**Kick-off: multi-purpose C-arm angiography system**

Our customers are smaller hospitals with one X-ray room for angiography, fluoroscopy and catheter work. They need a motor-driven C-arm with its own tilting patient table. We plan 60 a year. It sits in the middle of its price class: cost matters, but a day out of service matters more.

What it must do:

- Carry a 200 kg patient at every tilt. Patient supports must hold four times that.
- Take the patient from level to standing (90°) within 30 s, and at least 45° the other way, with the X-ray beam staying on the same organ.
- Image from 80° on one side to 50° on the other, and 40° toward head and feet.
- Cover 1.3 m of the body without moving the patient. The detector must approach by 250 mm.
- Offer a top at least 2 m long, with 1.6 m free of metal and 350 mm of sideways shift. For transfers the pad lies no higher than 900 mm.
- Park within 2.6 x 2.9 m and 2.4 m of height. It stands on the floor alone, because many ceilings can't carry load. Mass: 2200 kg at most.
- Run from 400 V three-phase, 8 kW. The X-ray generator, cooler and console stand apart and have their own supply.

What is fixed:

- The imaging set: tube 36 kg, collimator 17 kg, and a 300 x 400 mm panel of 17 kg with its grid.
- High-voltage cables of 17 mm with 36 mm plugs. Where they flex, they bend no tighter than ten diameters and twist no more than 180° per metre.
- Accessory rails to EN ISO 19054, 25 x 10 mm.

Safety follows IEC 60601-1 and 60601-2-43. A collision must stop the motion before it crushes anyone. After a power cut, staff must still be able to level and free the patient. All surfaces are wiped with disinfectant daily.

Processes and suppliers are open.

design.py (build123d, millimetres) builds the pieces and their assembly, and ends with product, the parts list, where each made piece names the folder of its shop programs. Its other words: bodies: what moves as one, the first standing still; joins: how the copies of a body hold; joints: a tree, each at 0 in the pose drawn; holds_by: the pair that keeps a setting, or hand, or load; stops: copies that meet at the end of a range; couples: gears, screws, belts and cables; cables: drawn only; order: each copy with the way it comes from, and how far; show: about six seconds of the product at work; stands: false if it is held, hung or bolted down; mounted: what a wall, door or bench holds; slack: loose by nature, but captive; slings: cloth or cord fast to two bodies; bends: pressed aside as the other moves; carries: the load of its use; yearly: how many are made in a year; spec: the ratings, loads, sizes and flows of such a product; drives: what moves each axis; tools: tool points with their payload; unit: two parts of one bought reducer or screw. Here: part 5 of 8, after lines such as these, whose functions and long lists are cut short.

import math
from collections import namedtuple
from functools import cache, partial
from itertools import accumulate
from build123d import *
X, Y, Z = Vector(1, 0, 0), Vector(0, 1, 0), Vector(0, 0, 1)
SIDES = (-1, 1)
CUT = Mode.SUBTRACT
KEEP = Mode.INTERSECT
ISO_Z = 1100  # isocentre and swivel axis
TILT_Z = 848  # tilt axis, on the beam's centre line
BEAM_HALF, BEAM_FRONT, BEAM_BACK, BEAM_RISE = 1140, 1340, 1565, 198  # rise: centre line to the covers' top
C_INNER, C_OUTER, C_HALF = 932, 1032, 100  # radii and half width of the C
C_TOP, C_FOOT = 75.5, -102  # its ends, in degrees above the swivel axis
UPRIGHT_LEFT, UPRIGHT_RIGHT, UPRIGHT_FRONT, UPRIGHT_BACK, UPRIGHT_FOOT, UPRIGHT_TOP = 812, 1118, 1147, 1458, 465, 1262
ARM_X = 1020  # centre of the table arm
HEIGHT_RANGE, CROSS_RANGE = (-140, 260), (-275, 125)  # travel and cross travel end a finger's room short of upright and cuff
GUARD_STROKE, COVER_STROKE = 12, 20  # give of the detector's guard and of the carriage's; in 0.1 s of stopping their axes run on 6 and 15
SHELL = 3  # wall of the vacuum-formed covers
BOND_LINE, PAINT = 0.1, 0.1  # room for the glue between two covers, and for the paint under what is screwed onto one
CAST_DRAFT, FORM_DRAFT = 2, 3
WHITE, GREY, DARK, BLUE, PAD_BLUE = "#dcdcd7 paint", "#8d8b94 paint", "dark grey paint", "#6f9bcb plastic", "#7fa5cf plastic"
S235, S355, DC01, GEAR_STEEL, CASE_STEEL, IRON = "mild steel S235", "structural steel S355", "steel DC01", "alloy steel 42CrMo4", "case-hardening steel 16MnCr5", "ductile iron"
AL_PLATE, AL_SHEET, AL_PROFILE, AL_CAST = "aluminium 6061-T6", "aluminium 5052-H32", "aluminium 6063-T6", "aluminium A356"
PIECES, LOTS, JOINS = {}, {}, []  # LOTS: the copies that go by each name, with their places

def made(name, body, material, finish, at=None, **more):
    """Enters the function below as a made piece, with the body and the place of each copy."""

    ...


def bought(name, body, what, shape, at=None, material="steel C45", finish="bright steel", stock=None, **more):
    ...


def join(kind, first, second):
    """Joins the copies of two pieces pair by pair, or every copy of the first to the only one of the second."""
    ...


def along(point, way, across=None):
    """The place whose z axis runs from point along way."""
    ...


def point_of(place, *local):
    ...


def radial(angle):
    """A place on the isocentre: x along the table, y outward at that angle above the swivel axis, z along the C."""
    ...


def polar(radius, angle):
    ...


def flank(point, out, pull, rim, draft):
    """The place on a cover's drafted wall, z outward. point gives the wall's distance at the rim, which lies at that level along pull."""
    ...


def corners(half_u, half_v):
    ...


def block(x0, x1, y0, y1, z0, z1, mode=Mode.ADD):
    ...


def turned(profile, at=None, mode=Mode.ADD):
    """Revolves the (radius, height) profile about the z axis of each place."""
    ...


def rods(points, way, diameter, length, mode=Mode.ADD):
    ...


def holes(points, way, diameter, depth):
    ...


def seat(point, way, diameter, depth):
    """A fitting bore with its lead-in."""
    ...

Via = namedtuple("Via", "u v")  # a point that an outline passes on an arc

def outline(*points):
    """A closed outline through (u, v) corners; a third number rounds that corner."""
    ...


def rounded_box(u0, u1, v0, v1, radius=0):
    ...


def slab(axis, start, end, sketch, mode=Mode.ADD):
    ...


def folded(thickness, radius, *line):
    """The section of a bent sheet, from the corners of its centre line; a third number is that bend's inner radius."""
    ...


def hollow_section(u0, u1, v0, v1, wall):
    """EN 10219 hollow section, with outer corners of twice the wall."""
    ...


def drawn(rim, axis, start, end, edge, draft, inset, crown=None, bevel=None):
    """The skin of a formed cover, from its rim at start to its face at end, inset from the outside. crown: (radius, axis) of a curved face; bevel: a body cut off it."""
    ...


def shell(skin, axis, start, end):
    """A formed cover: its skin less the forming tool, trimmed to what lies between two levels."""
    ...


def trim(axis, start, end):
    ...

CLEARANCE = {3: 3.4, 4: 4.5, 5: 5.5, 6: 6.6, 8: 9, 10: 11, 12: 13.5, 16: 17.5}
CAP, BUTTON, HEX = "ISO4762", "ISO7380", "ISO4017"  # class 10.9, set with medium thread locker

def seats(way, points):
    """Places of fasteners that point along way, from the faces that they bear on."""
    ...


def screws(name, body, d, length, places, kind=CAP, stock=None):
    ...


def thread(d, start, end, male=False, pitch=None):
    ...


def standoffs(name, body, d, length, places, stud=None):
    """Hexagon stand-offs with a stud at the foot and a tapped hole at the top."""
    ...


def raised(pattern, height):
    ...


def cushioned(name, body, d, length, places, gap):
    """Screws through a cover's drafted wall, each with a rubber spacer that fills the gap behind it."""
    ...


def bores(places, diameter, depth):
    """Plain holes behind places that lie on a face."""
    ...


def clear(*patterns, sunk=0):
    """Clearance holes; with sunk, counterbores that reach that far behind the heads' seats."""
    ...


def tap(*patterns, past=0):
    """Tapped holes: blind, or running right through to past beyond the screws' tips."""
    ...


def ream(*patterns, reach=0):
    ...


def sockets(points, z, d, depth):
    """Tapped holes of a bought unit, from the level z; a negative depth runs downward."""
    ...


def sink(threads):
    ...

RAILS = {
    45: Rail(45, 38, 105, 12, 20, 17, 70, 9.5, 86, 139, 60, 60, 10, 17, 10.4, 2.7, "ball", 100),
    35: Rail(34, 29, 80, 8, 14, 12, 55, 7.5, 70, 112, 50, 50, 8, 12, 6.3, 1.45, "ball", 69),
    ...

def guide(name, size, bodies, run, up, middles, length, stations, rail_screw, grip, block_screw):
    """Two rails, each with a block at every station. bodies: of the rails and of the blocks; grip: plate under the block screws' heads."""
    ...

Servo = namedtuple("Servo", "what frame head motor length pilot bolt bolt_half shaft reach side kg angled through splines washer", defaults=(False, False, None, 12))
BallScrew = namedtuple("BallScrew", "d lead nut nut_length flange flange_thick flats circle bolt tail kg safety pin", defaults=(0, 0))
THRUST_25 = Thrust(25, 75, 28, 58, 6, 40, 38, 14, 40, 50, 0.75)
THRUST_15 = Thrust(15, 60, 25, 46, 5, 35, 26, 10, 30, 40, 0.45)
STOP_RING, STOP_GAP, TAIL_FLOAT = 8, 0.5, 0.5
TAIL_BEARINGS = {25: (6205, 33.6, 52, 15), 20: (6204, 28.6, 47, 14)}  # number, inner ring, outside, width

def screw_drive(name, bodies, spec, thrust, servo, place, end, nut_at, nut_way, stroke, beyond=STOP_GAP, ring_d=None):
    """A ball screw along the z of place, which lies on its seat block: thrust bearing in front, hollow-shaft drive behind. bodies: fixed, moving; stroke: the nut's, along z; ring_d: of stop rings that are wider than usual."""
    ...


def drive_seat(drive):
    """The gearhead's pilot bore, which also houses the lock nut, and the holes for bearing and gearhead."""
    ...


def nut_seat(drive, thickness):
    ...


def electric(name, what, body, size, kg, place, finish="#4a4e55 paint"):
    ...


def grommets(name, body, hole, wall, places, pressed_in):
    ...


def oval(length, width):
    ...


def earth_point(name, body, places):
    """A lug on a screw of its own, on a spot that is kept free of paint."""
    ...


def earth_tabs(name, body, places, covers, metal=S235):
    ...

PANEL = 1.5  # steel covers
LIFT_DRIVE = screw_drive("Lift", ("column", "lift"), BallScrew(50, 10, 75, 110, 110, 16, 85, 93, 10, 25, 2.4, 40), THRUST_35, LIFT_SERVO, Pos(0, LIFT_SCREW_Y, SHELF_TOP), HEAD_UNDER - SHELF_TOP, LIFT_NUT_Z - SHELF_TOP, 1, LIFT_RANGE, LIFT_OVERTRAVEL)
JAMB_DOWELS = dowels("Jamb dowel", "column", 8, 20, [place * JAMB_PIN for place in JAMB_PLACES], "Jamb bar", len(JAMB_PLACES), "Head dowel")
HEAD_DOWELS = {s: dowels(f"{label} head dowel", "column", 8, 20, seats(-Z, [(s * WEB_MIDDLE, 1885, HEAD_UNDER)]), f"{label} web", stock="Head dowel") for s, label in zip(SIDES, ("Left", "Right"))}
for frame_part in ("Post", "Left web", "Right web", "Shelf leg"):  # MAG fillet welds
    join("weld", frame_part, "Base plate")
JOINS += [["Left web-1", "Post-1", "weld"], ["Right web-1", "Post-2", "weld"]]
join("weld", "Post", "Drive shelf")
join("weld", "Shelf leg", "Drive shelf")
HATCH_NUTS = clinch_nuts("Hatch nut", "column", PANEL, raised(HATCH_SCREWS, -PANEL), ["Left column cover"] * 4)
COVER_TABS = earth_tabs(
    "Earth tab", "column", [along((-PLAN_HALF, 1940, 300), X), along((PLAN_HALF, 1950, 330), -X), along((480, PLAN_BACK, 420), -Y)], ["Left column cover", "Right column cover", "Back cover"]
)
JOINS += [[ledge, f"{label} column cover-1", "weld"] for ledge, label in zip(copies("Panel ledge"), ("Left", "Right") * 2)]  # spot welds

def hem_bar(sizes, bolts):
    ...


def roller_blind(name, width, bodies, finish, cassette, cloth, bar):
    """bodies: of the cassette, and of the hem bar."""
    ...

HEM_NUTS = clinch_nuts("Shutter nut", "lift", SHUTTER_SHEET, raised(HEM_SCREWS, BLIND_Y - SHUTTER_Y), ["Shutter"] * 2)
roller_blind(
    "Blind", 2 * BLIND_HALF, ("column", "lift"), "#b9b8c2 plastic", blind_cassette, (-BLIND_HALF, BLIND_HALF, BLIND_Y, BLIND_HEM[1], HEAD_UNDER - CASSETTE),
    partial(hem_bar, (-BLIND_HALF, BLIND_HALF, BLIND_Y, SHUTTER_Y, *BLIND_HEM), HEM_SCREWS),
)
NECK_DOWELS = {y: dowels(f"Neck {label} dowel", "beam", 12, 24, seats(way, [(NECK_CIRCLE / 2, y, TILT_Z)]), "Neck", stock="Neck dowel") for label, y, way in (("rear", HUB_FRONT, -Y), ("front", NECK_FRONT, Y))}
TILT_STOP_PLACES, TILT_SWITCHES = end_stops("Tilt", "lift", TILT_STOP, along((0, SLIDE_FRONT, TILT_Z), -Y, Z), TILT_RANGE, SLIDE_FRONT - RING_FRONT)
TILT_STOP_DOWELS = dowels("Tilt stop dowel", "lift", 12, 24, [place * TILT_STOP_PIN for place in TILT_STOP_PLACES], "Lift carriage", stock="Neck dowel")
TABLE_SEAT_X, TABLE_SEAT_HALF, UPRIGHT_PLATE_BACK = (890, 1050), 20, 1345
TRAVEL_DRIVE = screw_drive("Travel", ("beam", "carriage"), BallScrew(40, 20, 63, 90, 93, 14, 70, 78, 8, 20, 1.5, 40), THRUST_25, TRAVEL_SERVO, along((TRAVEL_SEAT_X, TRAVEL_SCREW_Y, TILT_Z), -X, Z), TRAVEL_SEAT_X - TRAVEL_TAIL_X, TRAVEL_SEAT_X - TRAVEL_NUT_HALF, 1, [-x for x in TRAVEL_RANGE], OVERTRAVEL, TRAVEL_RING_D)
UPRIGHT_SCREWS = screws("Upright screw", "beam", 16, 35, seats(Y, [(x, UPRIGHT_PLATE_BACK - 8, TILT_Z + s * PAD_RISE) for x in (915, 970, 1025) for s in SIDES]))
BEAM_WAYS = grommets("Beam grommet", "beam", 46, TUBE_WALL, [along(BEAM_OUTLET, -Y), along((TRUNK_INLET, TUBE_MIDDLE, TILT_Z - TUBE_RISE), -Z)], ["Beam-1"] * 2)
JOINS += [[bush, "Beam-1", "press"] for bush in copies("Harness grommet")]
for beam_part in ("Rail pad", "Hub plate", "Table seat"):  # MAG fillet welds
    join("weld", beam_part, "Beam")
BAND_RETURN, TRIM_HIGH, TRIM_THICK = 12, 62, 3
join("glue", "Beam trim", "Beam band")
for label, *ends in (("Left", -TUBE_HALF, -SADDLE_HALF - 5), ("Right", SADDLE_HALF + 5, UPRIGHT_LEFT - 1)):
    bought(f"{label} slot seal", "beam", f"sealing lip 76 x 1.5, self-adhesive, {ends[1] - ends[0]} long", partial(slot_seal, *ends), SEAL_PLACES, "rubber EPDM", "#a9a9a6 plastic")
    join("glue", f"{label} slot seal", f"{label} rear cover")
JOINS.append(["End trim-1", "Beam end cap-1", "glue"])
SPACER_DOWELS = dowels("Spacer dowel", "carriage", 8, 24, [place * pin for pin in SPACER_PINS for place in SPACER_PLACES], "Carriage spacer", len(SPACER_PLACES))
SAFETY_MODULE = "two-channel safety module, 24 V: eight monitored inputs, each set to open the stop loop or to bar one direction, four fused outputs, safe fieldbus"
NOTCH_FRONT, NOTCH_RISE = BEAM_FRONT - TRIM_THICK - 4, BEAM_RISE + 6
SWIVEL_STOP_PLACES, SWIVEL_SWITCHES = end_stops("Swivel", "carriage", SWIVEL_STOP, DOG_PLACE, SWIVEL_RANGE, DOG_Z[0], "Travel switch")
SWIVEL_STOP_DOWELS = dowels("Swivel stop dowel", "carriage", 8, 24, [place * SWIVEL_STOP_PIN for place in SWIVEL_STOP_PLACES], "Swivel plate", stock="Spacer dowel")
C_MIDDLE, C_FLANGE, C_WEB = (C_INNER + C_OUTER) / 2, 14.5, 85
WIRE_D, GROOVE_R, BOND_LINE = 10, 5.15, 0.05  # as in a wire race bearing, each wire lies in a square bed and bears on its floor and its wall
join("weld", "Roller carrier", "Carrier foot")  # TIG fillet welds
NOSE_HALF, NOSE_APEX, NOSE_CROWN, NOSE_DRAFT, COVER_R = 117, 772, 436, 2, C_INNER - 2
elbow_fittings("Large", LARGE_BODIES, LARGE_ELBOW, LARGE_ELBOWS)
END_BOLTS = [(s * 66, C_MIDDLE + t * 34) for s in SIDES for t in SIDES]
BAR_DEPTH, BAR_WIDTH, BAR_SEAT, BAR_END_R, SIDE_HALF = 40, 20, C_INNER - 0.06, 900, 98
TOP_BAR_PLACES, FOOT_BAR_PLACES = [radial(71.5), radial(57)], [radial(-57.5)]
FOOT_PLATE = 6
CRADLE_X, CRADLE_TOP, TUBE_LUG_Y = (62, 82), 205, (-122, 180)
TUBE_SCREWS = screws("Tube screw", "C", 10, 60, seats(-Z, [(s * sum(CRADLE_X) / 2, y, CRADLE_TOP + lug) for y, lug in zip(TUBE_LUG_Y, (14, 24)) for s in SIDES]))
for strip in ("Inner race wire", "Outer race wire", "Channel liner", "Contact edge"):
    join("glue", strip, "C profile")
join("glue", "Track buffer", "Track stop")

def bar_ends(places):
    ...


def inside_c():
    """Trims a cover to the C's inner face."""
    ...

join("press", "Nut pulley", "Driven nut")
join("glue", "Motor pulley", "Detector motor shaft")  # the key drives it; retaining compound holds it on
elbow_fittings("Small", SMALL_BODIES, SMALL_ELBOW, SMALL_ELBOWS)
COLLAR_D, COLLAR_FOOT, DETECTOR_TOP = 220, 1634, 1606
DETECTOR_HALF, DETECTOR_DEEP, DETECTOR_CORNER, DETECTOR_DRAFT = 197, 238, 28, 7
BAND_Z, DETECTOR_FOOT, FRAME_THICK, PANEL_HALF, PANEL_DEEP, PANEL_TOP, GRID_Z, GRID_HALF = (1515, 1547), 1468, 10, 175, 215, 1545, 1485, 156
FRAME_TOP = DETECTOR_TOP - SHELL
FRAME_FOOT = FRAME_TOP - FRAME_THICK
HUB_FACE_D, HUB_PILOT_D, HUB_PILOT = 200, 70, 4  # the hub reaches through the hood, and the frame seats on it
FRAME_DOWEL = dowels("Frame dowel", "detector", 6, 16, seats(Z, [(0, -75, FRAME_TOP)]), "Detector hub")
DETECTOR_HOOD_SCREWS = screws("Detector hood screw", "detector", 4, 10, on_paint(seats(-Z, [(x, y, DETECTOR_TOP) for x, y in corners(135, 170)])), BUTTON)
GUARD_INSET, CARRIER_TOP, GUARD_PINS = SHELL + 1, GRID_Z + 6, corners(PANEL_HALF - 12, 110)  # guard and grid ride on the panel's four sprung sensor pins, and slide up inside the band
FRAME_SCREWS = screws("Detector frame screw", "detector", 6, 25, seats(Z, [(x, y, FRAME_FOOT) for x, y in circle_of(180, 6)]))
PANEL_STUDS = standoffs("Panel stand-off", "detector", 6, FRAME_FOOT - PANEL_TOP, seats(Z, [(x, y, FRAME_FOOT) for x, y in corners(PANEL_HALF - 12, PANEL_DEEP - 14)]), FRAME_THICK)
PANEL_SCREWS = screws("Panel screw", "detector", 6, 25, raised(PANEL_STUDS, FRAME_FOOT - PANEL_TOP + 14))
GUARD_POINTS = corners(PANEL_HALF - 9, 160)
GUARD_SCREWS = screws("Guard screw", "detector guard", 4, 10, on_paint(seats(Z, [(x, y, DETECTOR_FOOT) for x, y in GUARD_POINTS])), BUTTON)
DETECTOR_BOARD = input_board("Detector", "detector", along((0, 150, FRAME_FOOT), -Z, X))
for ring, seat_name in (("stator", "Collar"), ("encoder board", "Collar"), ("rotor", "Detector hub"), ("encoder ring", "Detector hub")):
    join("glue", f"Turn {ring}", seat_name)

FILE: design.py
@made("Detector frame", "detector", AL_PLATE, "aluminium")
def make_detector_frame():
    with BuildPart() as frame:
        slab(Z, FRAME_FOOT, FRAME_TOP, rounded_box(-PANEL_HALF + 2, PANEL_HALF - 2, -PANEL_DEEP + 4, PANEL_DEEP - 4, 12))
        seat((0, 0, FRAME_TOP), -Z, HUB_PILOT_D, FRAME_THICK)
        clear(FRAME_SCREWS)
        ream(FRAME_DOWEL)
        tap(PANEL_STUDS, DETECTOR_BOARD, DETECTOR_HOOD_SCREWS, past=6)
    return frame.part


def detector_skin(rim, face, inset, step=0):
    half, deep = DETECTOR_HALF - step, DETECTOR_DEEP - step
    return drawn(rounded_box(-half, half, -deep, deep, DETECTOR_CORNER - step), Z, rim, face, 7, DETECTOR_DRAFT, inset)


def guard_skin(inset):
    return detector_skin(BAND_Z[0] - 0.5, DETECTOR_FOOT, inset, GUARD_INSET)


KEY_Z, KEY_RISE = 1574, 2
KEYS = [(-57, 11.5, 44, 19), (-57, -11.5, 44, 19), (-9, 0, 42, 21), (47, 0, 19, 19), (72, 0, 19, 42)]  # middle, width and height
KEYPAD_PLACES = [along(out * (half - (KEY_Z - BAND_Z[1]) * math.tan(math.radians(DETECTOR_DRAFT))) + Z * KEY_Z, out, Z.cross(out)) for out, half in ((-Y, DETECTOR_DEEP), (X, DETECTOR_HALF), (-X, DETECTOR_HALF))]


def key_shapes(play):
    with BuildSketch() as keys:
        for u, v, width, height in KEYS:
            with Locations((u, v)):
                if width == height:
                    Circle(width / 2 + play)
                else:
                    SlotOverall(max(width, height) + 2 * play, min(width, height) + 2 * play, rotation=90 * (height > width))
    return keys.sketch


def keypad():
    wall = Rot(-DETECTOR_DRAFT, 0, 0)
    with BuildPart() as mat:
        extrude(key_shapes(0), amount=12, both=True)
        add(wall * Solid.make_box(200, 100, SHELL + KEY_RISE + 1, Plane((-100, -50, -SHELL - 1))), mode=KEEP)
        add(wall * Solid.make_box(180, 46, 3, Plane((-90, -24, -SHELL - 3))))
    return mat.part


bought("Keypad", "detector", "sealed keypad with five resistor-coded keys, each with its own voltage on one signal wire, 24 V, self-adhesive", keypad, KEYPAD_PLACES, "PC", "#14166e plastic", grams=45)


@made("Detector hood", "detector", "ABS", WHITE)
def make_detector_hood():
    with BuildPart() as hood:
        shell(partial(detector_skin, BAND_Z[1], DETECTOR_TOP), Z, BAND_Z[1], DETECTOR_TOP + 1)
        holes([(0, 0, DETECTOR_TOP)], -Z, HUB_FACE_D + 2, SHELL)
        clear(DETECTOR_HOOD_SCREWS)
        for place in KEYPAD_PLACES:
            extrude(place * key_shapes(0.4), amount=12, both=True, mode=CUT)
    return hood.part


def band_section(half, deep, corner):
    """A strip that is bent round a rounded rectangle and closes at the back."""
    x, y = half - SHELL / 2, deep - SHELL / 2
    return folded(SHELL, corner - SHELL, (0.2, y), (x, y), (x, -y), (-x, -y), (-x, y), (-0.2, y))


@made("Detector band", "detector", "ABS", BLUE)
def make_detector_band():
    with BuildPart() as band:  # hangs on the hood, clear of the guard
        slab(Z, BAND_Z[0], BAND_Z[1] - BOND_LINE, band_section(DETECTOR_HALF, DETECTOR_DEEP, DETECTOR_CORNER))
    return band.part


join("glue", "Keypad", "Detector hood")
join("glue", "Detector band", "Detector hood")


RELEASE_Z, RELEASE_D = 1499, 6  # its shaft stays under the band when the guard is pushed home


def grid_slot():
    return rounded_box(-GRID_HALF - 4, GRID_HALF + 4, GRID_Z - 5, GRID_Z + 5, 4)


@made("Detector guard", "detector guard", "ABS", WHITE)
def make_detector_guard():
    with BuildPart() as guard:
        shell(guard_skin, Z, DETECTOR_FOOT - 1, BAND_Z[0] - 0.5)
        slab(Y, -DETECTOR_DEEP, -PANEL_DEEP - 2, grid_slot(), CUT)
        holes([(0, -DETECTOR_DEEP, RELEASE_Z)], Y, RELEASE_D + 3, 12)
        clear(GUARD_SCREWS)
    return guard.part


CARRIER_SOCKETS = sockets(GUARD_POINTS, DETECTOR_FOOT + SHELL, 4, 10)
PANEL_FACE, PANEL_PLUG = CARRIER_TOP + GUARD_STROKE, PANEL_TOP + 14
PIN_D, PIN_HEAD, PIN_SEAT, RELEASE_LUG = 8, (12, 5), PANEL_FACE + 8, (-PANEL_DEEP - 10, -PANEL_DEEP - 2)
PANEL_PORTS = [(s * 12, 0, PANEL_PLUG) for s in SIDES]  # flow and return of its cold plate


def flat_panel():
    with BuildPart() as panel:
        slab(Z, PANEL_FACE, PANEL_TOP, rounded_box(-PANEL_HALF, PANEL_HALF, -PANEL_DEEP, PANEL_DEEP, 6))
        block(-40, 40, -30, 30, PANEL_TOP, PANEL_PLUG)  # power and data socket, and the coolant's self-sealing couplings
        holes(PANEL_PORTS, -Z, 8, 10)
        holes([(x, y, PANEL_FACE) for x, y in GUARD_PINS], Z, PIN_D + 0.1, PIN_SEAT - PANEL_FACE)
        holes([(x, y, PIN_SEAT) for x, y in GUARD_PINS], Z, PIN_HEAD[0] + 0.4, PIN_HEAD[1] + GUARD_STROKE + 4)
        clear(PANEL_SCREWS, sunk=70)
    return panel.part


def grid_carrier():
    low = DETECTOR_FOOT + SHELL
    with BuildPart() as carrier:
        slab(Z, low, CARRIER_TOP, rounded_box(-PANEL_HALF, PANEL_HALF, -PANEL_DEEP, PANEL_DEEP, 6))
        block(6 - GRID_HALF, GRID_HALF - 6, 15 - PANEL_DEEP, PANEL_DEEP - 15, low, CARRIER_TOP, CUT)  # the field
        block(-GRID_HALF - 0.2, GRID_HALF + 0.2, -PANEL_DEEP, PANEL_DEEP - 15, GRID_Z - 3, GRID_Z + 3.2, CUT)  # guides of the grid
        block(-10, 10, RELEASE_LUG[0], -PANEL_DEEP, GRID_Z + 3.2, CARRIER_TOP)
        block(-10, 10, *RELEASE_LUG, CARRIER_TOP, RELEASE_Z + RELEASE_D)
        holes([(0, RELEASE_LUG[0], RELEASE_Z)], Y, RELEASE_D, 10)
        rods([(x, y, CARRIER_TOP) for x, y in GUARD_PINS], Z, PIN_D, PIN_SEAT - CARRIER_TOP)
        rods([(x, y, PIN_SEAT) for x, y in GUARD_PINS], Z, *PIN_HEAD)
        clear(PANEL_SCREWS, sunk=70)
        sink(CARRIER_SOCKETS)
    return carrier.part


def scatter_grid():
    front = GUARD_INSET - DETECTOR_DEEP + 2
    with BuildPart() as grid:
        block(-GRID_HALF, GRID_HALF, front, PANEL_DEEP - 15, GRID_Z - 3, GRID_Z + 3)
        for s in SIDES:  # latches
            slab(Y, front - 5, front, rounded_box(s * (GRID_HALF - 26), s * (GRID_HALF + 2), GRID_Z - 7, GRID_Z + 7, 4))
            slab(X, s * (GRID_HALF - 22), s * (GRID_HALF - 6), outline((front + 4.05, GRID_Z + 3), (front + 4.05, GRID_Z + 5.8), (front + 5.5, GRID_Z + 5.8), (front + 12, GRID_Z + 3)))
    return grid.part


def grid_release():
    back = -DETECTOR_DEEP - 2
    with BuildPart() as lever:
        rods([(0, back, RELEASE_Z)], Y, RELEASE_D + 0.02, RELEASE_LUG[1] - back)
        rods([(0, back, RELEASE_Z)], -Y, 20, 5)
        slab(Y, back - 9, back, Pos(13, RELEASE_Z) * oval(42, 9))
    return lever.part


PANEL_UNIT = f"flat-panel X-ray detector 300 x 400, 24 V 60 W, liquid-cooled, with latching anti-scatter grid in a carrier on four sprung two-channel sensor pins: trips at 1 mm, overtravel to {GUARD_STROKE}"
bought("Flat panel", "detector", PANEL_UNIT, flat_panel, None, AL_PLATE, "#3a3d42 paint", grams=15000)
bought("Grid carrier", "detector guard", PANEL_UNIT, grid_carrier, None, AL_PLATE, "#3a3d42 paint", grams=1000, threads=CARRIER_SOCKETS)
bought("Scatter grid", "detector guard", PANEL_UNIT, scatter_grid, None, "PC", "black plastic", grams=1300)
bought("Grid release", "detector guard", PANEL_UNIT, grid_release, None, "PC", "#b4b4b0 plastic")
join("snap", "Scatter grid", "Detector guard")
join("press", "Grid release", "Grid carrier")


# ================================================================ tube and collimator
TUBE_Z, TUBE_D, TUBE_HORN_D, TUBE_ENDS, TUBE_BODY, PORT_TOP = 296, 160, 110, (-140, 215), (-100, 155), 392
PORT_HALF, PORT_DEEP = 55, 150
UPSTAND, UPSTAND_TOP, BULKHEAD = (-190, -152), 352, 5
CAP_HALF, CAP_FRONT, CAP_RIM, CAP_Z, CAP_ARCH = 105, -250, UPSTAND[0] - BULKHEAD, (80, 364), 13
TUBE_COVER_TOP, PORT_NOTCH = 391, (-PORT_HALF - 2, PORT_HALF + 2, -PORT_DEEP - 2, PORT_DEEP + 13)
CRADLE_PLACES = [Pos(s * sum(CRADLE_X) / 2, 0, 0) for s in SIDES]
CRADLE_STUD_POINTS = [(-172, 330), (-172, 222)]
CRADLE_STUDS = standoffs("Cradle stand-off", "C", 5, SIDE_HALF - SHELL - CRADLE_X[1], [along((s * CRADLE_X[1], y, z), X * s) for s in SIDES for y, z in CRADLE_STUD_POINTS])
TUBE_COVER_SCREWS = screws("Tube cover screw", "C", 5, 12, raised(CRADLE_STUDS, SIDE_HALF - CRADLE_X[1]) + bar_ends(FOOT_BAR_PLACES), BUTTON)
BULKHEAD_BOLTS = seats(-Y, [(0, UPSTAND[1], z) for z in (250, 305)])
BULKHEAD_SCREWS = screws("Bulkhead screw", "C", 5, 45, [place * bolt for place in CRADLE_PLACES for bolt in BULKHEAD_BOLTS])
PORT_POINTS = corners(PORT_HALF - 14, PORT_DEEP - 14)
COLLIMATOR_SCREWS = screws("Collimator screw", "C", 8, 25, seats(-Z, [(x, y, PORT_TOP + 12) for x, y in PORT_POINTS]))
HOUSING_HALF, HOUSING_DEEP, HOUSING_WAIST, HOUSING_FOOT, HOUSING_SHOULDER, HOUSING_BAND, HOUSING_TOP, HOUSING_DRAFT = 134, 172, 143, 410, 497, (560, 590), 678, 1.5
HOUSING_CORNER = 40
HOUSING_SEATS = [flank((x, s * HOUSING_DEEP, 436), Y * s, Z, HOUSING_FOOT, HOUSING_DRAFT) for s in SIDES for x in (-86, 86)]
HOUSING_SCREWS = cushioned("Collimator cover", "C", 4, 16, HOUSING_SEATS, 5)


@made("End plate", "C", AL_PLATE, "aluminium", radial(C_FOOT))
def make_end_plate():
    with BuildPart() as plate:
        slab(Z, -FOOT_PLATE, 0, rounded_box(-92, 92, C_INNER + 2, C_OUTER - 16, 4))
        holes([(x, r, 0) for x, r in END_BOLTS[::2]], -Z, CLEARANCE[12], FOOT_PLATE)
        holes([(0, C_MIDDLE, 0)], -Z, 30, FOOT_PLATE)  # for the contact edges' leads
    return plate.part


@made("Tube cradle", "C", AL_PLATE, "aluminium", CRADLE_PLACES)
def make_tube_cradle():
    half, back = (CRADLE_X[1] - CRADLE_X[0]) / 2, 205
    floor = lambda y: (y, ISO_Z - math.sqrt(C_INNER**2 - y**2))
    with BuildPart() as cradle:
        slab(X, -half, half, outline(floor(UPSTAND[0]), Via(*floor(0)), floor(back), (back, CRADLE_TOP), (UPSTAND[1], CRADLE_TOP, 6), (UPSTAND[1], UPSTAND_TOP, 4), (UPSTAND[0], UPSTAND_TOP, 4)))
        holes([(0, y, CRADLE_TOP) for y in TUBE_LUG_Y], -Z, CLEARANCE[10], 40)
        holes([(-half, y, z) for y, z in CRADLE_STUD_POINTS], X, CRADLE_STUDS.d, 2 * half)
        clear(BULKHEAD_SCREWS._replace(places=BULKHEAD_BOLTS))
    return cradle.part


PORT_SOCKETS = sockets(PORT_POINTS, PORT_TOP, 8, -16)
TUBE_PLUGS = [(0, TUBE_ENDS[1], TUBE_Z + s * 26) for s in SIDES]  # cathode and anode
COOLANT_PORTS, ANODE_SOCKET = [(38, TUBE_ENDS[1], TUBE_Z + s * 12) for s in SIDES], (-38, TUBE_ENDS[1], TUBE_Z)
COLLIMATOR_SOCKET = (0, PORT_DEEP + 7, PORT_TOP)
CHAMBER_WINDOW = 190  # passes the panel's whole field with the detector run in


def xray_tube():
    body, horn = TUBE_D / 2, TUBE_HORN_D / 2
    with BuildPart() as tube:
        turned([(0, TUBE_ENDS[0]), (horn, TUBE_ENDS[0]), (horn, TUBE_BODY[0] - 8), (body, TUBE_BODY[0]), (body, TUBE_BODY[1]), (horn, TUBE_BODY[1] + 8), (horn, TUBE_ENDS[1]), (0, TUBE_ENDS[1])], along((0, 0, TUBE_Z), Y))
        block(-PORT_HALF, PORT_HALF, -PORT_DEEP, PORT_DEEP, PORT_TOP - 20, PORT_TOP)
        for bolt in TUBE_SCREWS.places[::2]:  # feet
            y, top = bolt.position.Y, bolt.position.Z
            block(-CRADLE_X[1], CRADLE_X[1], y - 16, y + 16, CRADLE_TOP, top)
            block(-30, 30, y - 12, y + 12, CRADLE_TOP, TUBE_Z)
        holes(TUBE_PLUGS, -Y, 36, 30)  # high-voltage sockets
        holes(COOLANT_PORTS, -Y, 14, 20)  # self-sealing couplings of the coolant's flow and return
        holes([ANODE_SOCKET], -Y, 18, 20)  # socket of the anode's drive
        clear(TUBE_SCREWS)
        sink(PORT_SOCKETS)
    return tube.part


COLLIMATOR_SOCKETS = [thread(4, point_of(p, 0, 0, -7.8), point_of(p, 0, 0, -20)) for p in HOUSING_SEATS]


def collimator():
    with BuildPart() as unit:
        slab(Z, PORT_TOP, PORT_TOP + 12, rounded_box(-120, 120, -HOUSING_DEEP + 8.5, HOUSING_DEEP - 8.5, 14))
        slab(Z, PORT_TOP + 12, 625, rounded_box(-112, 112, -112, 112, 16))
        for place in HOUSING_SEATS:  # lugs for the cover
            x, y = place.position.X, math.copysign(HOUSING_DEEP - 8.5, place.position.Y)
            block(x - 10, x + 10, y, y * 0.9, PORT_TOP + 12, place.position.Z + 10)
        holes([(0, 0, 625)], -Z, CHAMBER_WINDOW, 4)  # window of the dose chamber
        clear(COLLIMATOR_SCREWS)
        tap(HOUSING_SCREWS)
    return unit.part


bought("X-ray tube", "C", "rotating-anode X-ray tube 125 kV 100 kW in a shielded, liquid-cooled housing, with two high-voltage sockets, anode drive socket and two coolant couplings", xray_tube, None, AL_CAST, "#cfcab8 paint", grams=36000, threads=PORT_SOCKETS)
bought("Collimator", "C", "motorised collimator with copper filters, dose chamber and guard sensors, 24 V", collimator, None, AL_SHEET, "black paint", grams=17000, threads=COLLIMATOR_SOCKETS)


HOUSING_LEDGE = (151, 528)  # a second, small step at the front and the back: half depth and top


def housing_skin(inset):
    plan = lambda deep: rounded_box(-HOUSING_HALF, HOUSING_HALF, -deep, deep, HOUSING_CORNER)
    with BuildPart() as skin:
        add(drawn(plan(HOUSING_DEEP), Z, HOUSING_FOOT, HOUSING_SHOULDER, 20, HOUSING_DRAFT, inset))
        add(drawn(plan(HOUSING_LEDGE[0]), Z, HOUSING_FOOT, HOUSING_LEDGE[1], 8, HOUSING_DRAFT, inset))
        add(drawn(plan(HOUSING_WAIST), Z, HOUSING_FOOT, HOUSING_BAND[0] + 14, 8, HOUSING_DRAFT, inset))
    return skin.part


@made("Collimator cover", "C", "ABS", WHITE)
def make_collimator_cover():
    with BuildPart() as cover:
        shell(housing_skin, Z, HOUSING_FOOT, HOUSING_BAND[0])
        clear(HOUSING_SCREWS)
    return cover.part


HOUSING_LEAN = round((HOUSING_BAND[0] - HOUSING_FOOT) * math.tan(math.radians(HOUSING_DRAFT)))
BAND_PLAN = (HOUSING_HALF - HOUSING_LEAN, HOUSING_WAIST - HOUSING_LEAN, HOUSING_CORNER - HOUSING_LEAN)


@made("Collimator band", "C", "ABS", BLUE)
def make_collimator_band():
    with BuildPart() as band:
        slab(Z, HOUSING_BAND[0] + BOND_LINE, HOUSING_BAND[1] - BOND_LINE, band_section(*BAND_PLAN))
    return band.part


def dome_skin(inset):
    half, deep, corner = BAND_PLAN
    return drawn(rounded_box(-half, half, -deep, deep, corner), Z, HOUSING_BAND[1], HOUSING_TOP, 26, 5, inset, (230, X))


@made("Collimator cap", "C", "ABS", WHITE)
def make_collimator_cap():
    with BuildPart() as cap:
        shell(dome_skin, Z, HOUSING_BAND[1], HOUSING_TOP + 1)
    return cap.part


join("glue", "Collimator band", "Collimator cover")
join("glue", "Collimator cap", "Collimator band")

def cap_rim():
    low, high = CAP_Z
    return outline((-CAP_HALF, low, 11), Via(0, low - CAP_ARCH), (CAP_HALF, low, 11), (CAP_HALF, high, 11), Via(0, high + CAP_ARCH), (-CAP_HALF, high, 11))


def cap_skin(inset):
    return drawn(cap_rim(), Y, CAP_RIM, CAP_FRONT, 6, HOUSING_DRAFT, inset, (480, Z))


@made("Tube end cap", "C", "ABS", WHITE)
def make_tube_end_cap():
    with BuildPart() as cap:
        shell(cap_skin, Y, CAP_FRONT - 1, CAP_RIM - BOND_LINE)
    return cap.part


@made("Bulkhead", "C", S235, WHITE)
def make_bulkhead():
    with BuildPart() as bulkhead:
        slab(Y, CAP_RIM, UPSTAND[0], cap_rim())
        trim(Z, polar(C_INNER, C_FOOT)[1] + 6, 400)
        tap(BULKHEAD_SCREWS, past=2)
    return bulkhead.part


join("glue", "Tube end cap", "Bulkhead")
# The ridge over the high-voltage cables: angle, radius, height above the cover, half width
RIDGE_ROWS = [(-60.5, 882, -8, 10), (-63, 878, 8, 28), (-68, 870, 22, 42), (-74, 864, 38, 50), (-80, 860, 56, 54), (-86, 858, 76, 57), (-91, 858, 94, 58), (-95, 858, 103, 58), (-97.5, 858, 94, 52), (-99, 858, 62, 38), (-99.8, 858, -8, 12)]
RIDGE_SUNK = 20


def ridge(inset):
    sections = []
    for k, (angle, radius, height, half) in enumerate(RIDGE_ROWS):
        before, after = RIDGE_ROWS[max(k - 1, 0)], RIDGE_ROWS[min(k + 1, len(RIDGE_ROWS) - 1)]
        rise, spread = ((after[n] - before[n]) / (radius * math.radians(after[0] - before[0])) for n in (2, 3))
        shift = inset * rise / math.hypot(1, rise)  # the inner skin lies square to the slope
        place = radial(angle + math.degrees(shift / radius)) * Pos(RIDGE_SUNK - SIDE_HALF, radius, 0)
        with BuildSketch() as section:
            with BuildLine():
                reach, wide = height + RIDGE_SUNK - inset / math.hypot(1, rise), half + spread * shift - inset * math.hypot(1, spread)
                Spline(*[(-reach * math.sin(t), wide * math.cos(t)) for t in (math.pi * j / 10 for j in range(11))], tangents=((-1, 0), (1, 0)))
                Line((0, -wide), (0, wide))
            make_face()
        sections.append(place * section.face().outer_wire())
    return Solid.make_loft(sections)


def tube_skin(side, inset):
    rim = outline((-260, 100, 34), (700, 100, 34), (700, TUBE_COVER_TOP, 34), (-150, TUBE_COVER_TOP, 90), (-260, 335, 34))
    with BuildPart() as skin:
        add(drawn(rim, X, side * 0.5, side * SIDE_HALF, 26, FORM_DRAFT, inset))
        if side < 0:
            add(ridge(inset))
    return skin.part


def tube_cover(side):
    shell(partial(tube_skin, side), X, side * 0.5, side * 300)
    trim(Y, UPSTAND[0] + 1, 1000)
    inside_c()
    block(*PORT_NOTCH, TUBE_COVER_TOP - 20, PORT_TOP + 5, CUT)
    clear(TUBE_COVER_SCREWS)


@made("Left tube cover", "C", "ABS", WHITE)
def make_left_tube_cover():
    with BuildPart() as cover:
        tube_cover(-1)
    return cover.part


@made("Right tube cover", "C", "ABS", WHITE)
def make_right_tube_cover():
    with BuildPart() as cover:
        tube_cover(1)
    return cover.part


SEAM_GAP, SEAM_END = 1, math.floor(math.sqrt(COVER_R**2 - (ISO_Z - TUBE_COVER_TOP + SHELL + 2) ** 2))
SEAL_SQUEEZE = 0.5  # on each side of the frame, which fills a gap of 2: a third in all


def tube_seal():
    """A frame that fills the notch round the tube's port, and a strip in the covers' seam over the sockets."""
    (x0, x1, front, rear), under = PORT_NOTCH, TUBE_COVER_TOP - SHELL
    with BuildPart() as seal:
        block(x0 - SEAL_SQUEEZE, x1 + SEAL_SQUEEZE, front - SEAL_SQUEEZE, rear + SEAL_SQUEEZE, under - 4, PORT_TOP)
        block(SEAL_SQUEEZE - PORT_HALF, PORT_HALF - SEAL_SQUEEZE, SEAL_SQUEEZE - PORT_DEEP, PORT_DEEP - SEAL_SQUEEZE, under - 4, PORT_TOP, CUT)
        holes([COLLIMATOR_SOCKET], -Z, 8, 10)
        slab(Y, rear, SEAM_END, rounded_box(-SEAM_GAP / 2 - 0.2, SEAM_GAP / 2 + 0.2, under - 1, TUBE_COVER_TOP))
    return seal.part


bought("Tube cover seal", "C", "EPDM sponge cord, cut and bonded to a frame with a tail, self-adhesive", tube_seal, None, "foam", "#a9a9a6 plastic")  # keeps liquids from the sockets
join("glue", "Tube cover seal", "X-ray tube")


# ================================================================ table upright and table height (A7)
CASING = 2  # aluminium sheet of the upright's and the arm's covers
UPRIGHT_PLATE_FRONT, UPRIGHT_X, UPRIGHT_Z = UPRIGHT_PLATE_BACK - 25, (UPRIGHT_LEFT + CASING, UPRIGHT_RIGHT - CASING - 10), (UPRIGHT_FOOT + CASING, UPRIGHT_TOP - CASING)
SIDE_PLATE_FACE, SIDE_PLATE_FRONT = UPRIGHT_X[0] + 15, 1165
RISER_BACK = UPRIGHT_PLATE_FRONT - RAILS[30].total
RISER_FRONT, RISER_Z, ROOT_FRONT, ROOT_Z = RISER_BACK - 25, 762, RISER_BACK - 45, (632, 876)
HEIGHT_SCREW_AT, HEIGHT_SEAT_Z, HEIGHT_TAIL_Z, HEIGHT_NUT_Z = (876, 1203), 1095, 545, (730, 790)
SLOT_X, SLOT_Z, SLOT_BAND_Y, SLOT_LAP = (ARM_X - 67, ARM_X + 67), (490, 1232), UPRIGHT_FRONT + CASING + 1, 5
ARM_HALF, ARM_Z, ARM_WALL, ARM_Y, CHEEK_THICK, CHEEK_Z = 50, (680, 800), 10, (-145, 1110), 10, (672, 863)
ARM_PAD_TOP, ARM_PAD_HALF = ARM_Z[1] + 12, ARM_HALF + CHEEK_THICK

HEIGHT_SERVO = Servo("servo motor 750 W 400 V with brake, encoder and 10:1 right-angle hollow-shaft gearhead", 90, 90, 80, 150, 46, 6, 37, -16, None, 0, 7.5)
HEIGHT_GUIDE = guide("Height", 30, ("beam", "arm"), Z, -Y, [(x, UPRIGHT_PLATE_FRONT, 825) for x in (868, 1075)], 680, [RISER_Z + 82, RISER_Z - 82], 30, 16, 25)
HEIGHT_DRIVE = screw_drive("Height", ("beam", "arm"), BallScrew(32, 10, 50, 80, 80, 12, 62, 65, 8, 20, 0.9, 22), THRUST_25, HEIGHT_SERVO, along((*HEIGHT_SCREW_AT, HEIGHT_SEAT_Z), -Z, X), HEIGHT_SEAT_Z - HEIGHT_TAIL_Z, HEIGHT_SEAT_Z - HEIGHT_NUT_Z[0], -1, [-z for z in HEIGHT_RANGE])
SIDE_PLATE_SCREWS = screws("Side plate screw", "beam", 8, 30, seats(-Y, [(UPRIGHT_X[0] + 7.5, UPRIGHT_PLATE_BACK - 9, z) for z in (560, 700, 850, 1000, 1140, 1190)]))
HEIGHT_SEAT_SCREWS = screws("Height seat screw", "beam", 8, 20, seats(X, [(SIDE_PLATE_FACE - 6.5, HEIGHT_SCREW_AT[1] + y, HEIGHT_SEAT_Z + 20 + z) for y, z in corners(20, 10)]))
HEIGHT_TAIL_SCREWS = screws("Height tail screw", "beam", 8, 20, seats(X, [(SIDE_PLATE_FACE - 6.5, HEIGHT_SCREW_AT[1] + s * 25, HEIGHT_TAIL_Z - 10) for s in SIDES]))
HEIGHT_NUT_SCREWS = screws("Height housing screw", "arm", 8, 90, seats(Y, [(HEIGHT_SCREW_AT[0] + x, RISER_FRONT - 74, sum(HEIGHT_NUT_Z) / 2 + z) for x, z in corners(36, 16)]))
ROOT_SCREWS = screws("Arm root screw", "arm", 16, 40, seats(Y, [(x, ROOT_FRONT, z) for x in (ARM_X - 30, ARM_X + 8) for z in (656, 824, 860)]))
# Two roller covers, screwed to the arm's cheeks, close the slot over its whole width
BAND_X, BAND_CASSETTE, BAND_HEM = (SLOT_X[0] - SLOT_LAP, SLOT_X[1] + SLOT_LAP), 22, (16, 6)  # the hem bar's depth and height
BAND_LEVELS = [z + s * BAND_CASSETTE / 2 for z, s in zip(SLOT_Z, SIDES)]
SLOT_BAND_STUDS = standoffs("Slot band stand-off", "beam", 4, UPRIGHT_PLATE_FRONT - SLOT_BAND_Y - BAND_CASSETTE, seats(Y, [(x + s * 4, UPRIGHT_PLATE_FRONT, z) for z in BAND_LEVELS for x, s in zip(BAND_X, SIDES)]))
SLOT_BAND_SCREWS = screws("Slot band screw", "beam", 4, 25, raised(SLOT_BAND_STUDS, UPRIGHT_PLATE_FRONT - SLOT_BAND_Y - 5))
BAND_HEM_BOLTS = [along((0, SLOT_BAND_Y + 10, z + s * BAND_HEM[1]), Z * s) for z, s in zip(CHEEK_Z, SIDES)]
CHEEK_X = [ARM_X + s * (ARM_HALF + CHEEK_THICK / 2) for s in SIDES]
BAND_HEM_SCREWS = screws("Band hem screw", "arm", 4, 16, [Pos(x, 0, 0) * bolt for bolt in BAND_HEM_BOLTS for x in CHEEK_X])
UPRIGHT_MIDDLE, UPRIGHT_LEVELS = (UPRIGHT_PLATE_FRONT + UPRIGHT_PLATE_BACK) / 2, (520, 1090)
UPRIGHT_STUDS = standoffs("Upright stand-off", "beam", 5, UPRIGHT_RIGHT - CASING - UPRIGHT_X[1], seats(-X, [(UPRIGHT_X[1], UPRIGHT_MIDDLE, z) for z in UPRIGHT_LEVELS]))
UPRIGHT_COVER_SCREWS = screws("Upright cover screw", "beam", 5, 10, raised(UPRIGHT_STUDS, UPRIGHT_RIGHT - UPRIGHT_X[1]) + seats(X, [(UPRIGHT_LEFT, UPRIGHT_MIDDLE, z) for z in UPRIGHT_LEVELS]), BUTTON)
LID_SCREWS = screws("Lid screw", "beam", 5, 12, [along((x, UPRIGHT_MIDDLE, z), Z * way) for x in (860, 1080) for z, way in ((UPRIGHT_FOOT, -1), (UPRIGHT_TOP, 1))], BUTTON)
UPRIGHT_UNITS = [
    electric("Travel amplifier", "servo amplifier 560 V DC, 6 A, 18 A peak, with brake output, safe torque off, safe direction and safely limited speed", "beam", (150, 80, 70), 1.9, along((882, UPRIGHT_PLATE_BACK, 1150), Y, Z)),
    electric("Height amplifier", "servo amplifier 560 V DC, 3 A, 9 A peak, with brake output, safe torque off, safe direction and safely limited speed", "beam", (150, 70, 55), 1.2, along((965, UPRIGHT_PLATE_BACK, 1150), Y, Z)),
    electric("Cross amplifier", "servo amplifier 48 V DC, 6 A, 18 A peak, with brake output, safe torque off, safe direction and safely limited speed", "beam", (80, 50, 30), 0.2, along((1030, UPRIGHT_PLATE_BACK, 1130), Y, Z)),
    electric("Upright safety module", SAFETY_MODULE, "beam", (80, 60, 45), 0.3, along((1000, UPRIGHT_PLATE_BACK, 545), Y, X), "yellow plastic"),
]
UPRIGHT_WAY = grommets("Upright grommet", "beam", 46, 25, [along((1076, UPRIGHT_PLATE_BACK, 1205), Y)], ["Upright plate-1"])
UPRIGHT_EARTH = earth_point("Upright earth", "beam", [along((1000, UPRIGHT_PLATE_BACK, 1010), Y, Z)])


@made("Upright plate", "beam", S355, GREY)
def make_upright_plate():
    with BuildPart() as plate:
        block(*UPRIGHT_X, UPRIGHT_PLATE_FRONT, UPRIGHT_PLATE_BACK, *UPRIGHT_Z)
        bores(UPRIGHT_WAY, 46, 25)
        clear(UPRIGHT_SCREWS, SIDE_PLATE_SCREWS, sunk=20)
        tap(HEIGHT_GUIDE.rail_screws, *UPRIGHT_UNITS, UPRIGHT_EARTH, past=20)
        tap(SLOT_BAND_STUDS, UPRIGHT_STUDS, LID_SCREWS, UPRIGHT_COVER_SCREWS._replace(places=UPRIGHT_COVER_SCREWS.places[2:]))
    return plate.part


@made("Upright side plate", "beam", AL_PLATE, "aluminium")
def make_upright_side_plate():
    with BuildPart() as plate:
        block(UPRIGHT_X[0], SIDE_PLATE_FACE, SIDE_PLATE_FRONT, UPRIGHT_PLATE_FRONT, HEIGHT_TAIL_Z - 35, HEIGHT_SEAT_Z + 115)
        clear(HEIGHT_SEAT_SCREWS, HEIGHT_TAIL_SCREWS, sunk=10)
        tap(SIDE_PLATE_SCREWS)
    return plate.part


@made("Height seat", "beam", S355, "blackened steel")
def make_height_seat():
    x, y = HEIGHT_SCREW_AT
    with BuildPart() as holder:
        block(SIDE_PLATE_FACE, x + 47, y - 45, y + 45, HEIGHT_SEAT_Z, HEIGHT_SEAT_Z + THRUST_25.seat)
        drive_seat(HEIGHT_DRIVE)
        tap(HEIGHT_SEAT_SCREWS)
    return holder.part


@made("Height tail block", "beam", AL_PLATE, "aluminium")
def make_height_tail_block():
    x, y = HEIGHT_SCREW_AT
    with BuildPart() as holder:
        block(SIDE_PLATE_FACE, x + 35, y - 36, y + 36, HEIGHT_TAIL_Z - 20, HEIGHT_TAIL_Z)
        seat((x, y, HEIGHT_TAIL_Z), -Z, TAIL_BEARINGS[20][2], TAIL_BEARINGS[20][3] + TAIL_FLOAT)
        holes([(x, y, HEIGHT_TAIL_Z)], -Z, 40, 20)
        tap(HEIGHT_TAIL_SCREWS)
    return holder.part


@made("Height nut housing", "arm", S355, "blackened steel")
def make_height_nut_housing():
    x, y = HEIGHT_SCREW_AT
    with BuildPart() as holder:
        block(x - 45, x + 45, y - 38, RISER_FRONT, *HEIGHT_NUT_Z)
        nut_seat(HEIGHT_DRIVE, HEIGHT_NUT_Z[1] - HEIGHT_NUT_Z[0])
        clear(HEIGHT_NUT_SCREWS, sunk=15)
    return holder.part


@made("Riser plate", "arm", S355, DARK)
def make_riser_plate():
    with BuildPart() as plate:
        slab(Y, RISER_FRONT, RISER_BACK, rounded_box(SIDE_PLATE_FACE + 2, UPRIGHT_X[1] + 2, RISER_Z - 125, RISER_Z + 122, 4))
        clear(HEIGHT_GUIDE.block_screws, sunk=12)
        tap(ROOT_SCREWS, HEIGHT_NUT_SCREWS, past=12)
    return plate.part


def band_cassette(level):
    with BuildPart() as cassette:
        slab(X, BAND_X[0] - 9, BAND_X[1] + 9, rounded_box(SLOT_BAND_Y, SLOT_BAND_Y + BAND_CASSETTE, level - BAND_CASSETTE / 2, level + BAND_CASSETTE / 2))
        clear(SLOT_BAND_SCREWS, sunk=6)
    return cassette.part


for label, s, level, mouth, cheek in zip(("Lower", "Upper"), SIDES, BAND_LEVELS, SLOT_Z, CHEEK_Z):
    hem = cheek + s * BAND_HEM[1]
    roller_blind(
        f"{label} slot band", BAND_X[1] - BAND_X[0], ("beam", "arm"), "#8d8b94 plastic", partial(band_cassette, level), (*BAND_X, SLOT_BAND_Y, hem, mouth),
        partial(hem_bar, (*BAND_X, SLOT_BAND_Y, SLOT_BAND_Y + BAND_HEM[0], cheek, hem), BAND_HEM_SCREWS),
    )

UPRIGHT_TABS = earth_tabs(
    "Upright earth tab", "beam", [along((UPRIGHT_RIGHT - CASING, 1290, 1230), -X), along((1085, 1375, UPRIGHT_TOP - CASING), -Z), along((1060, 1410, UPRIGHT_FOOT + CASING), Z)],
    ["Upright cover", "Upper lid", "Lower lid"], AL_SHEET,
)
LID_PLUG_D, LID_PLUG = 32, Pos(972, 1380, UPRIGHT_TOP)
BUFFER_HOLE, UPRIGHT_BUFFER = 15, along((UPRIGHT_LEFT, 1271, 1024), -X)  # it faces the carriage


def push_in_buffer():
    r = BUFFER_HOLE / 2
    with BuildPart() as buffer:
        turned([(0, -CASING), (r + 0.04, -CASING), (r + 0.04, 0), (14, 0), (13, 6), (11, 8), (0, 8)])
    return buffer.part


def blanking_plug():
    r = LID_PLUG_D / 2
    with BuildPart() as plug:
        turned([(0, -CASING - 1), (r + 0.04, -CASING - 1), (r + 0.04, 0), (r + 4, 0), (r + 3, 1.5), (0, 2)])
    return plug.part


bought("Lid plug", "beam", f"push-in blanking plug {LID_PLUG_D}", blanking_plug, LID_PLUG, "TPE", "#c9c9c4 plastic")
bought("Upright buffer", "beam", f"push-in rubber buffer 28 x 8 for a hole of {BUFFER_HOLE}", push_in_buffer, UPRIGHT_BUFFER, "rubber EPDM", "black rubber")
JOINS += [["Lid plug-1", "Upper lid-1", "press"], ["Upright buffer-1", "Upright cover-1", "press"]]
UPRIGHT_NOTCH, UPRIGHT_ROUND, UPRIGHT_CORNERS = BEAM_FRONT - TRIM_THICK - 2, 16, (18, 60)


@made("Upright cover", "beam", AL_SHEET, WHITE)
def make_upright_cover():
    left, right, front = UPRIGHT_LEFT + CASING / 2, UPRIGHT_RIGHT - CASING / 2, UPRIGHT_FRONT + CASING / 2
    low, high = TILT_Z - NOTCH_RISE, TILT_Z + NOTCH_RISE
    side = outline(
        (UPRIGHT_FRONT, UPRIGHT_FOOT), (UPRIGHT_BACK, UPRIGHT_FOOT, UPRIGHT_CORNERS[0]), (UPRIGHT_BACK, low), (UPRIGHT_NOTCH, low, 3),
        (UPRIGHT_NOTCH, high, 3), (UPRIGHT_BACK, high), (UPRIGHT_BACK, UPRIGHT_TOP, UPRIGHT_CORNERS[1]), (UPRIGHT_FRONT, UPRIGHT_TOP),
    )
    with BuildPart() as cover:
        slab(Z, UPRIGHT_FOOT, UPRIGHT_TOP, folded(CASING, UPRIGHT_ROUND, (left, UPRIGHT_BACK), (left, front), (right, front), (right, UPRIGHT_BACK)))
        slab(X, UPRIGHT_LEFT, UPRIGHT_RIGHT, side, KEEP)
        slab(Y, UPRIGHT_FRONT, UPRIGHT_FRONT + CASING, rounded_box(*SLOT_X, *SLOT_Z, 3), CUT)
        bores([UPRIGHT_BUFFER], BUFFER_HOLE, CASING)
        clear(UPRIGHT_COVER_SCREWS)
    return cover.part


def upright_lid(level, notch, corner):
    back, left, right, front = UPRIGHT_BACK - CASING / 2, UPRIGHT_X[0] + 0.3, UPRIGHT_RIGHT - CASING - 0.3, UPRIGHT_FRONT + CASING + 0.3
    slab(X, left, right, folded(CASING, corner - CASING, (front, level), (back, level), (back, notch)))
    slab(Z, UPRIGHT_FOOT, UPRIGHT_TOP, outline((left, front, UPRIGHT_ROUND), (right, front, UPRIGHT_ROUND), (right, UPRIGHT_BACK + 1), (left, UPRIGHT_BACK + 1)), KEEP)
    clear(LID_SCREWS)


@made("Upper lid", "beam", AL_SHEET, WHITE)
def make_upper_lid():
    with BuildPart() as lid:
        upright_lid(UPRIGHT_TOP - CASING / 2, TILT_Z + NOTCH_RISE, UPRIGHT_CORNERS[1])
        bores([LID_PLUG], LID_PLUG_D, CASING)
    return lid.part


@made("Lower lid", "beam", AL_SHEET, WHITE)
def make_lower_lid():
    with BuildPart() as lid:
        upright_lid(UPRIGHT_FOOT + CASING / 2, TILT_Z - NOTCH_RISE, UPRIGHT_CORNERS[0])
    return lid.part


# ================================================================ table arm and cross travel (A8)
CROSS_SEAT_Y, CROSS_SCREW_Z, CROSS_NUT_Y = 665, ARM_PAD_TOP + 32, (445, 470)
CROSS_RAIL_X, CROSS_STATIONS, RAIL_PAD_END = 52, (207, 375), 590  # the blocks stand as far apart as the sleeve allows
CROSS_BUFFER, TAIL_HALF, TAIL_LENGTH, TAIL_HIGH, TAIL_BUSH = 10, 19, 52, 43, (10, 12, 10)  # the blocks pass the tail block by 3, the sled by 2; the bush's bore, outside and length
CROSS_TAIL_Y = CROSS_NUT_Y[0] + CROSS_RANGE[0] - STOP_GAP - CROSS_BUFFER
CROSS_TAIL = along((ARM_X, CROSS_TAIL_Y, CROSS_SCREW_Z), -Y)
SLED_FOOT = ARM_PAD_TOP + RAILS[30].total
SLED_TOP, SLED_HALF, SLED_FRONT = SLED_FOOT + 25, 84, -255
CROSS_SERVO = Servo("servo motor 200 W 48 V with brake, encoder and 3:1 hollow-shaft planetary gearhead", 60, 55, 60, 130, 32, 5, 25, -10, None, None, 2.6)
CROSS_GUIDE = guide("Cross", "30 long", ("arm", "table"), Y, Z, [(ARM_X + s * CROSS_RAIL_X, 213, ARM_PAD_TOP) for s in SIDES], 716, CROSS_STATIONS, 25, 16, 25)
CROSS_DRIVE = screw_drive("Cross", ("arm", "table"), BallScrew(20, 5, 36, 35, 58, 10, 44, 47, 6, 0, 0.25, pin=TAIL_BUSH[0]), THRUST_15, CROSS_SERVO, along((ARM_X, CROSS_SEAT_Y, CROSS_SCREW_Z), -Y, Z), math.floor(CROSS_SEAT_Y - CROSS_TAIL_Y), CROSS_SEAT_Y - CROSS_NUT_Y[1], 1, [-y for y in CROSS_RANGE])
CROSS_SEAT_SCREWS = screws("Cross seat screw", "arm", 8, 60, seats(-Z, [(ARM_X + s * 42, CROSS_SEAT_Y + 15, ARM_PAD_TOP + 49) for s in SIDES]))
CROSS_TAIL_SCREWS = screws("Cross tail screw", "arm", 8, 45, seats(-Z, [(ARM_X, CROSS_TAIL_Y - y, ARM_PAD_TOP + 34) for y in (25, 43)]))
CROSS_NUT_SCREWS = screws("Cross housing screw", "table", 8, 30, seats(-Y, [(ARM_X + s * 45, CROSS_NUT_Y[1] - 9, SLED_FOOT + 12.5) for s in SIDES]))
INNER_HALF, INNER_Y, INNER_Z = ARM_PAD_HALF + PANEL, (610, UPRIGHT_FRONT - 2), (670, 877.5)
INNER_SCREWS = screws("Inner cover screw", "arm", 4, 10, [along((ARM_X + s * INNER_HALF, 655, ARM_PAD_TOP - 6), X * s) for s in SIDES], BUTTON)
CUFF_HALF, CUFF_Y, CUFF_Z = 72, (1060, UPRIGHT_FRONT - 1), (630, 895)
CUFF_SCREWS = screws("Arm cuff screw", "arm", 5, 16, [along((ARM_X + s * (INNER_HALF + 6), 1128, z), X * s) for s in SIDES for z in (690, 845)], BUTTON)
ARM_CABLE_Y = (960, -20)
ARM_EARTH = earth_point("Arm earth", "arm", [along((ARM_X - 25, ROOT_FRONT, 735), -Y, Z)])
TABLE_EARTH = earth_point("Table earth", "table", [along((ARM_X + 72, -195, SLED_FOOT), -Z, -Y)])
ARM_WAYS = grommets("Arm grommet", "arm", 30, ARM_WALL, [along((ARM_X, y, z), way) for y, z, way in zip(ARM_CABLE_Y, ARM_Z[::-1], (Z, -Z))], ["Arm-1"] * 2)


@made("Arm", "arm", S355, DARK)
def make_arm():
    with BuildPart() as arm:
        slab(Y, *ARM_Y, hollow_section(ARM_X - ARM_HALF, ARM_X + ARM_HALF, *ARM_Z, ARM_WALL))
        bores(ARM_WAYS, 30, ARM_WALL)
    return arm.part


@made("Arm pad", "arm", S355, DARK)
def make_arm_pad():
    half = CROSS_RAIL_X + RAILS[30].width / 2  # the slot of the upright's cover passes over it
    with BuildPart() as plate:
        block(ARM_X - half, ARM_X + half, ARM_Y[0], RAIL_PAD_END, ARM_Z[1], ARM_PAD_TOP)
        tap(CROSS_GUIDE.rail_screws, CROSS_TAIL_SCREWS, past=5)
    return plate.part

@made("Seat pad", "arm", S355, DARK)
def make_seat_pad():
    with BuildPart() as plate:
        block(ARM_X - ARM_PAD_HALF, ARM_X + ARM_PAD_HALF, CROSS_SEAT_Y - 35, CROSS_SEAT_Y + 35, ARM_Z[1], ARM_PAD_TOP)
        tap(CROSS_SEAT_SCREWS, past=5)
        tap(INNER_SCREWS)
    return plate.part


@made("Arm cheek", "arm", S355, DARK, [Pos(x, 0, 0) for x in CHEEK_X])
def make_arm_cheek():
    with BuildPart() as cheek:
        slab(X, -CHEEK_THICK / 2, CHEEK_THICK / 2, outline((920, ARM_Z[0] + 24, 5), (1040, CHEEK_Z[0]), (ROOT_FRONT, CHEEK_Z[0]), (ROOT_FRONT, CHEEK_Z[1]), (1100, CHEEK_Z[1]), (920, ARM_Z[1] - 24, 5)))
        holes([(-CHEEK_THICK / 2, p.position.Y, p.position.Z) for p in CUFF_SCREWS.places[:2]], X, CUFF_SCREWS.d, CHEEK_THICK)
        tap(BAND_HEM_SCREWS._replace(places=BAND_HEM_BOLTS))
    return cheek.part


@made("Arm root", "arm", S355, DARK)
def make_arm_root():
    with BuildPart() as root:
        slab(Y, ROOT_FRONT, RISER_FRONT, rounded_box(ARM_X - 70, ARM_X + 70, *ROOT_Z, 5))
        clear(ROOT_SCREWS)
        tap(ARM_EARTH, past=12)
    return root.part


join("weld", "Arm pad", "Arm")  # MAG fillet welds
join("weld", "Seat pad", "Arm")
join("weld", "Arm cheek", "Arm")
join("weld", "Arm cheek", "Arm root")


@made("Cross seat", "arm", AL_PLATE, "aluminium")
def make_cross_seat():
    with BuildPart() as holder:
        block(ARM_X - 54, ARM_X + 54, CROSS_SEAT_Y, CROSS_SEAT_Y + THRUST_15.seat, ARM_PAD_TOP, CROSS_SCREW_Z + 30)
        drive_seat(CROSS_DRIVE)
        clear(CROSS_SEAT_SCREWS, sunk=15)
    return holder.part
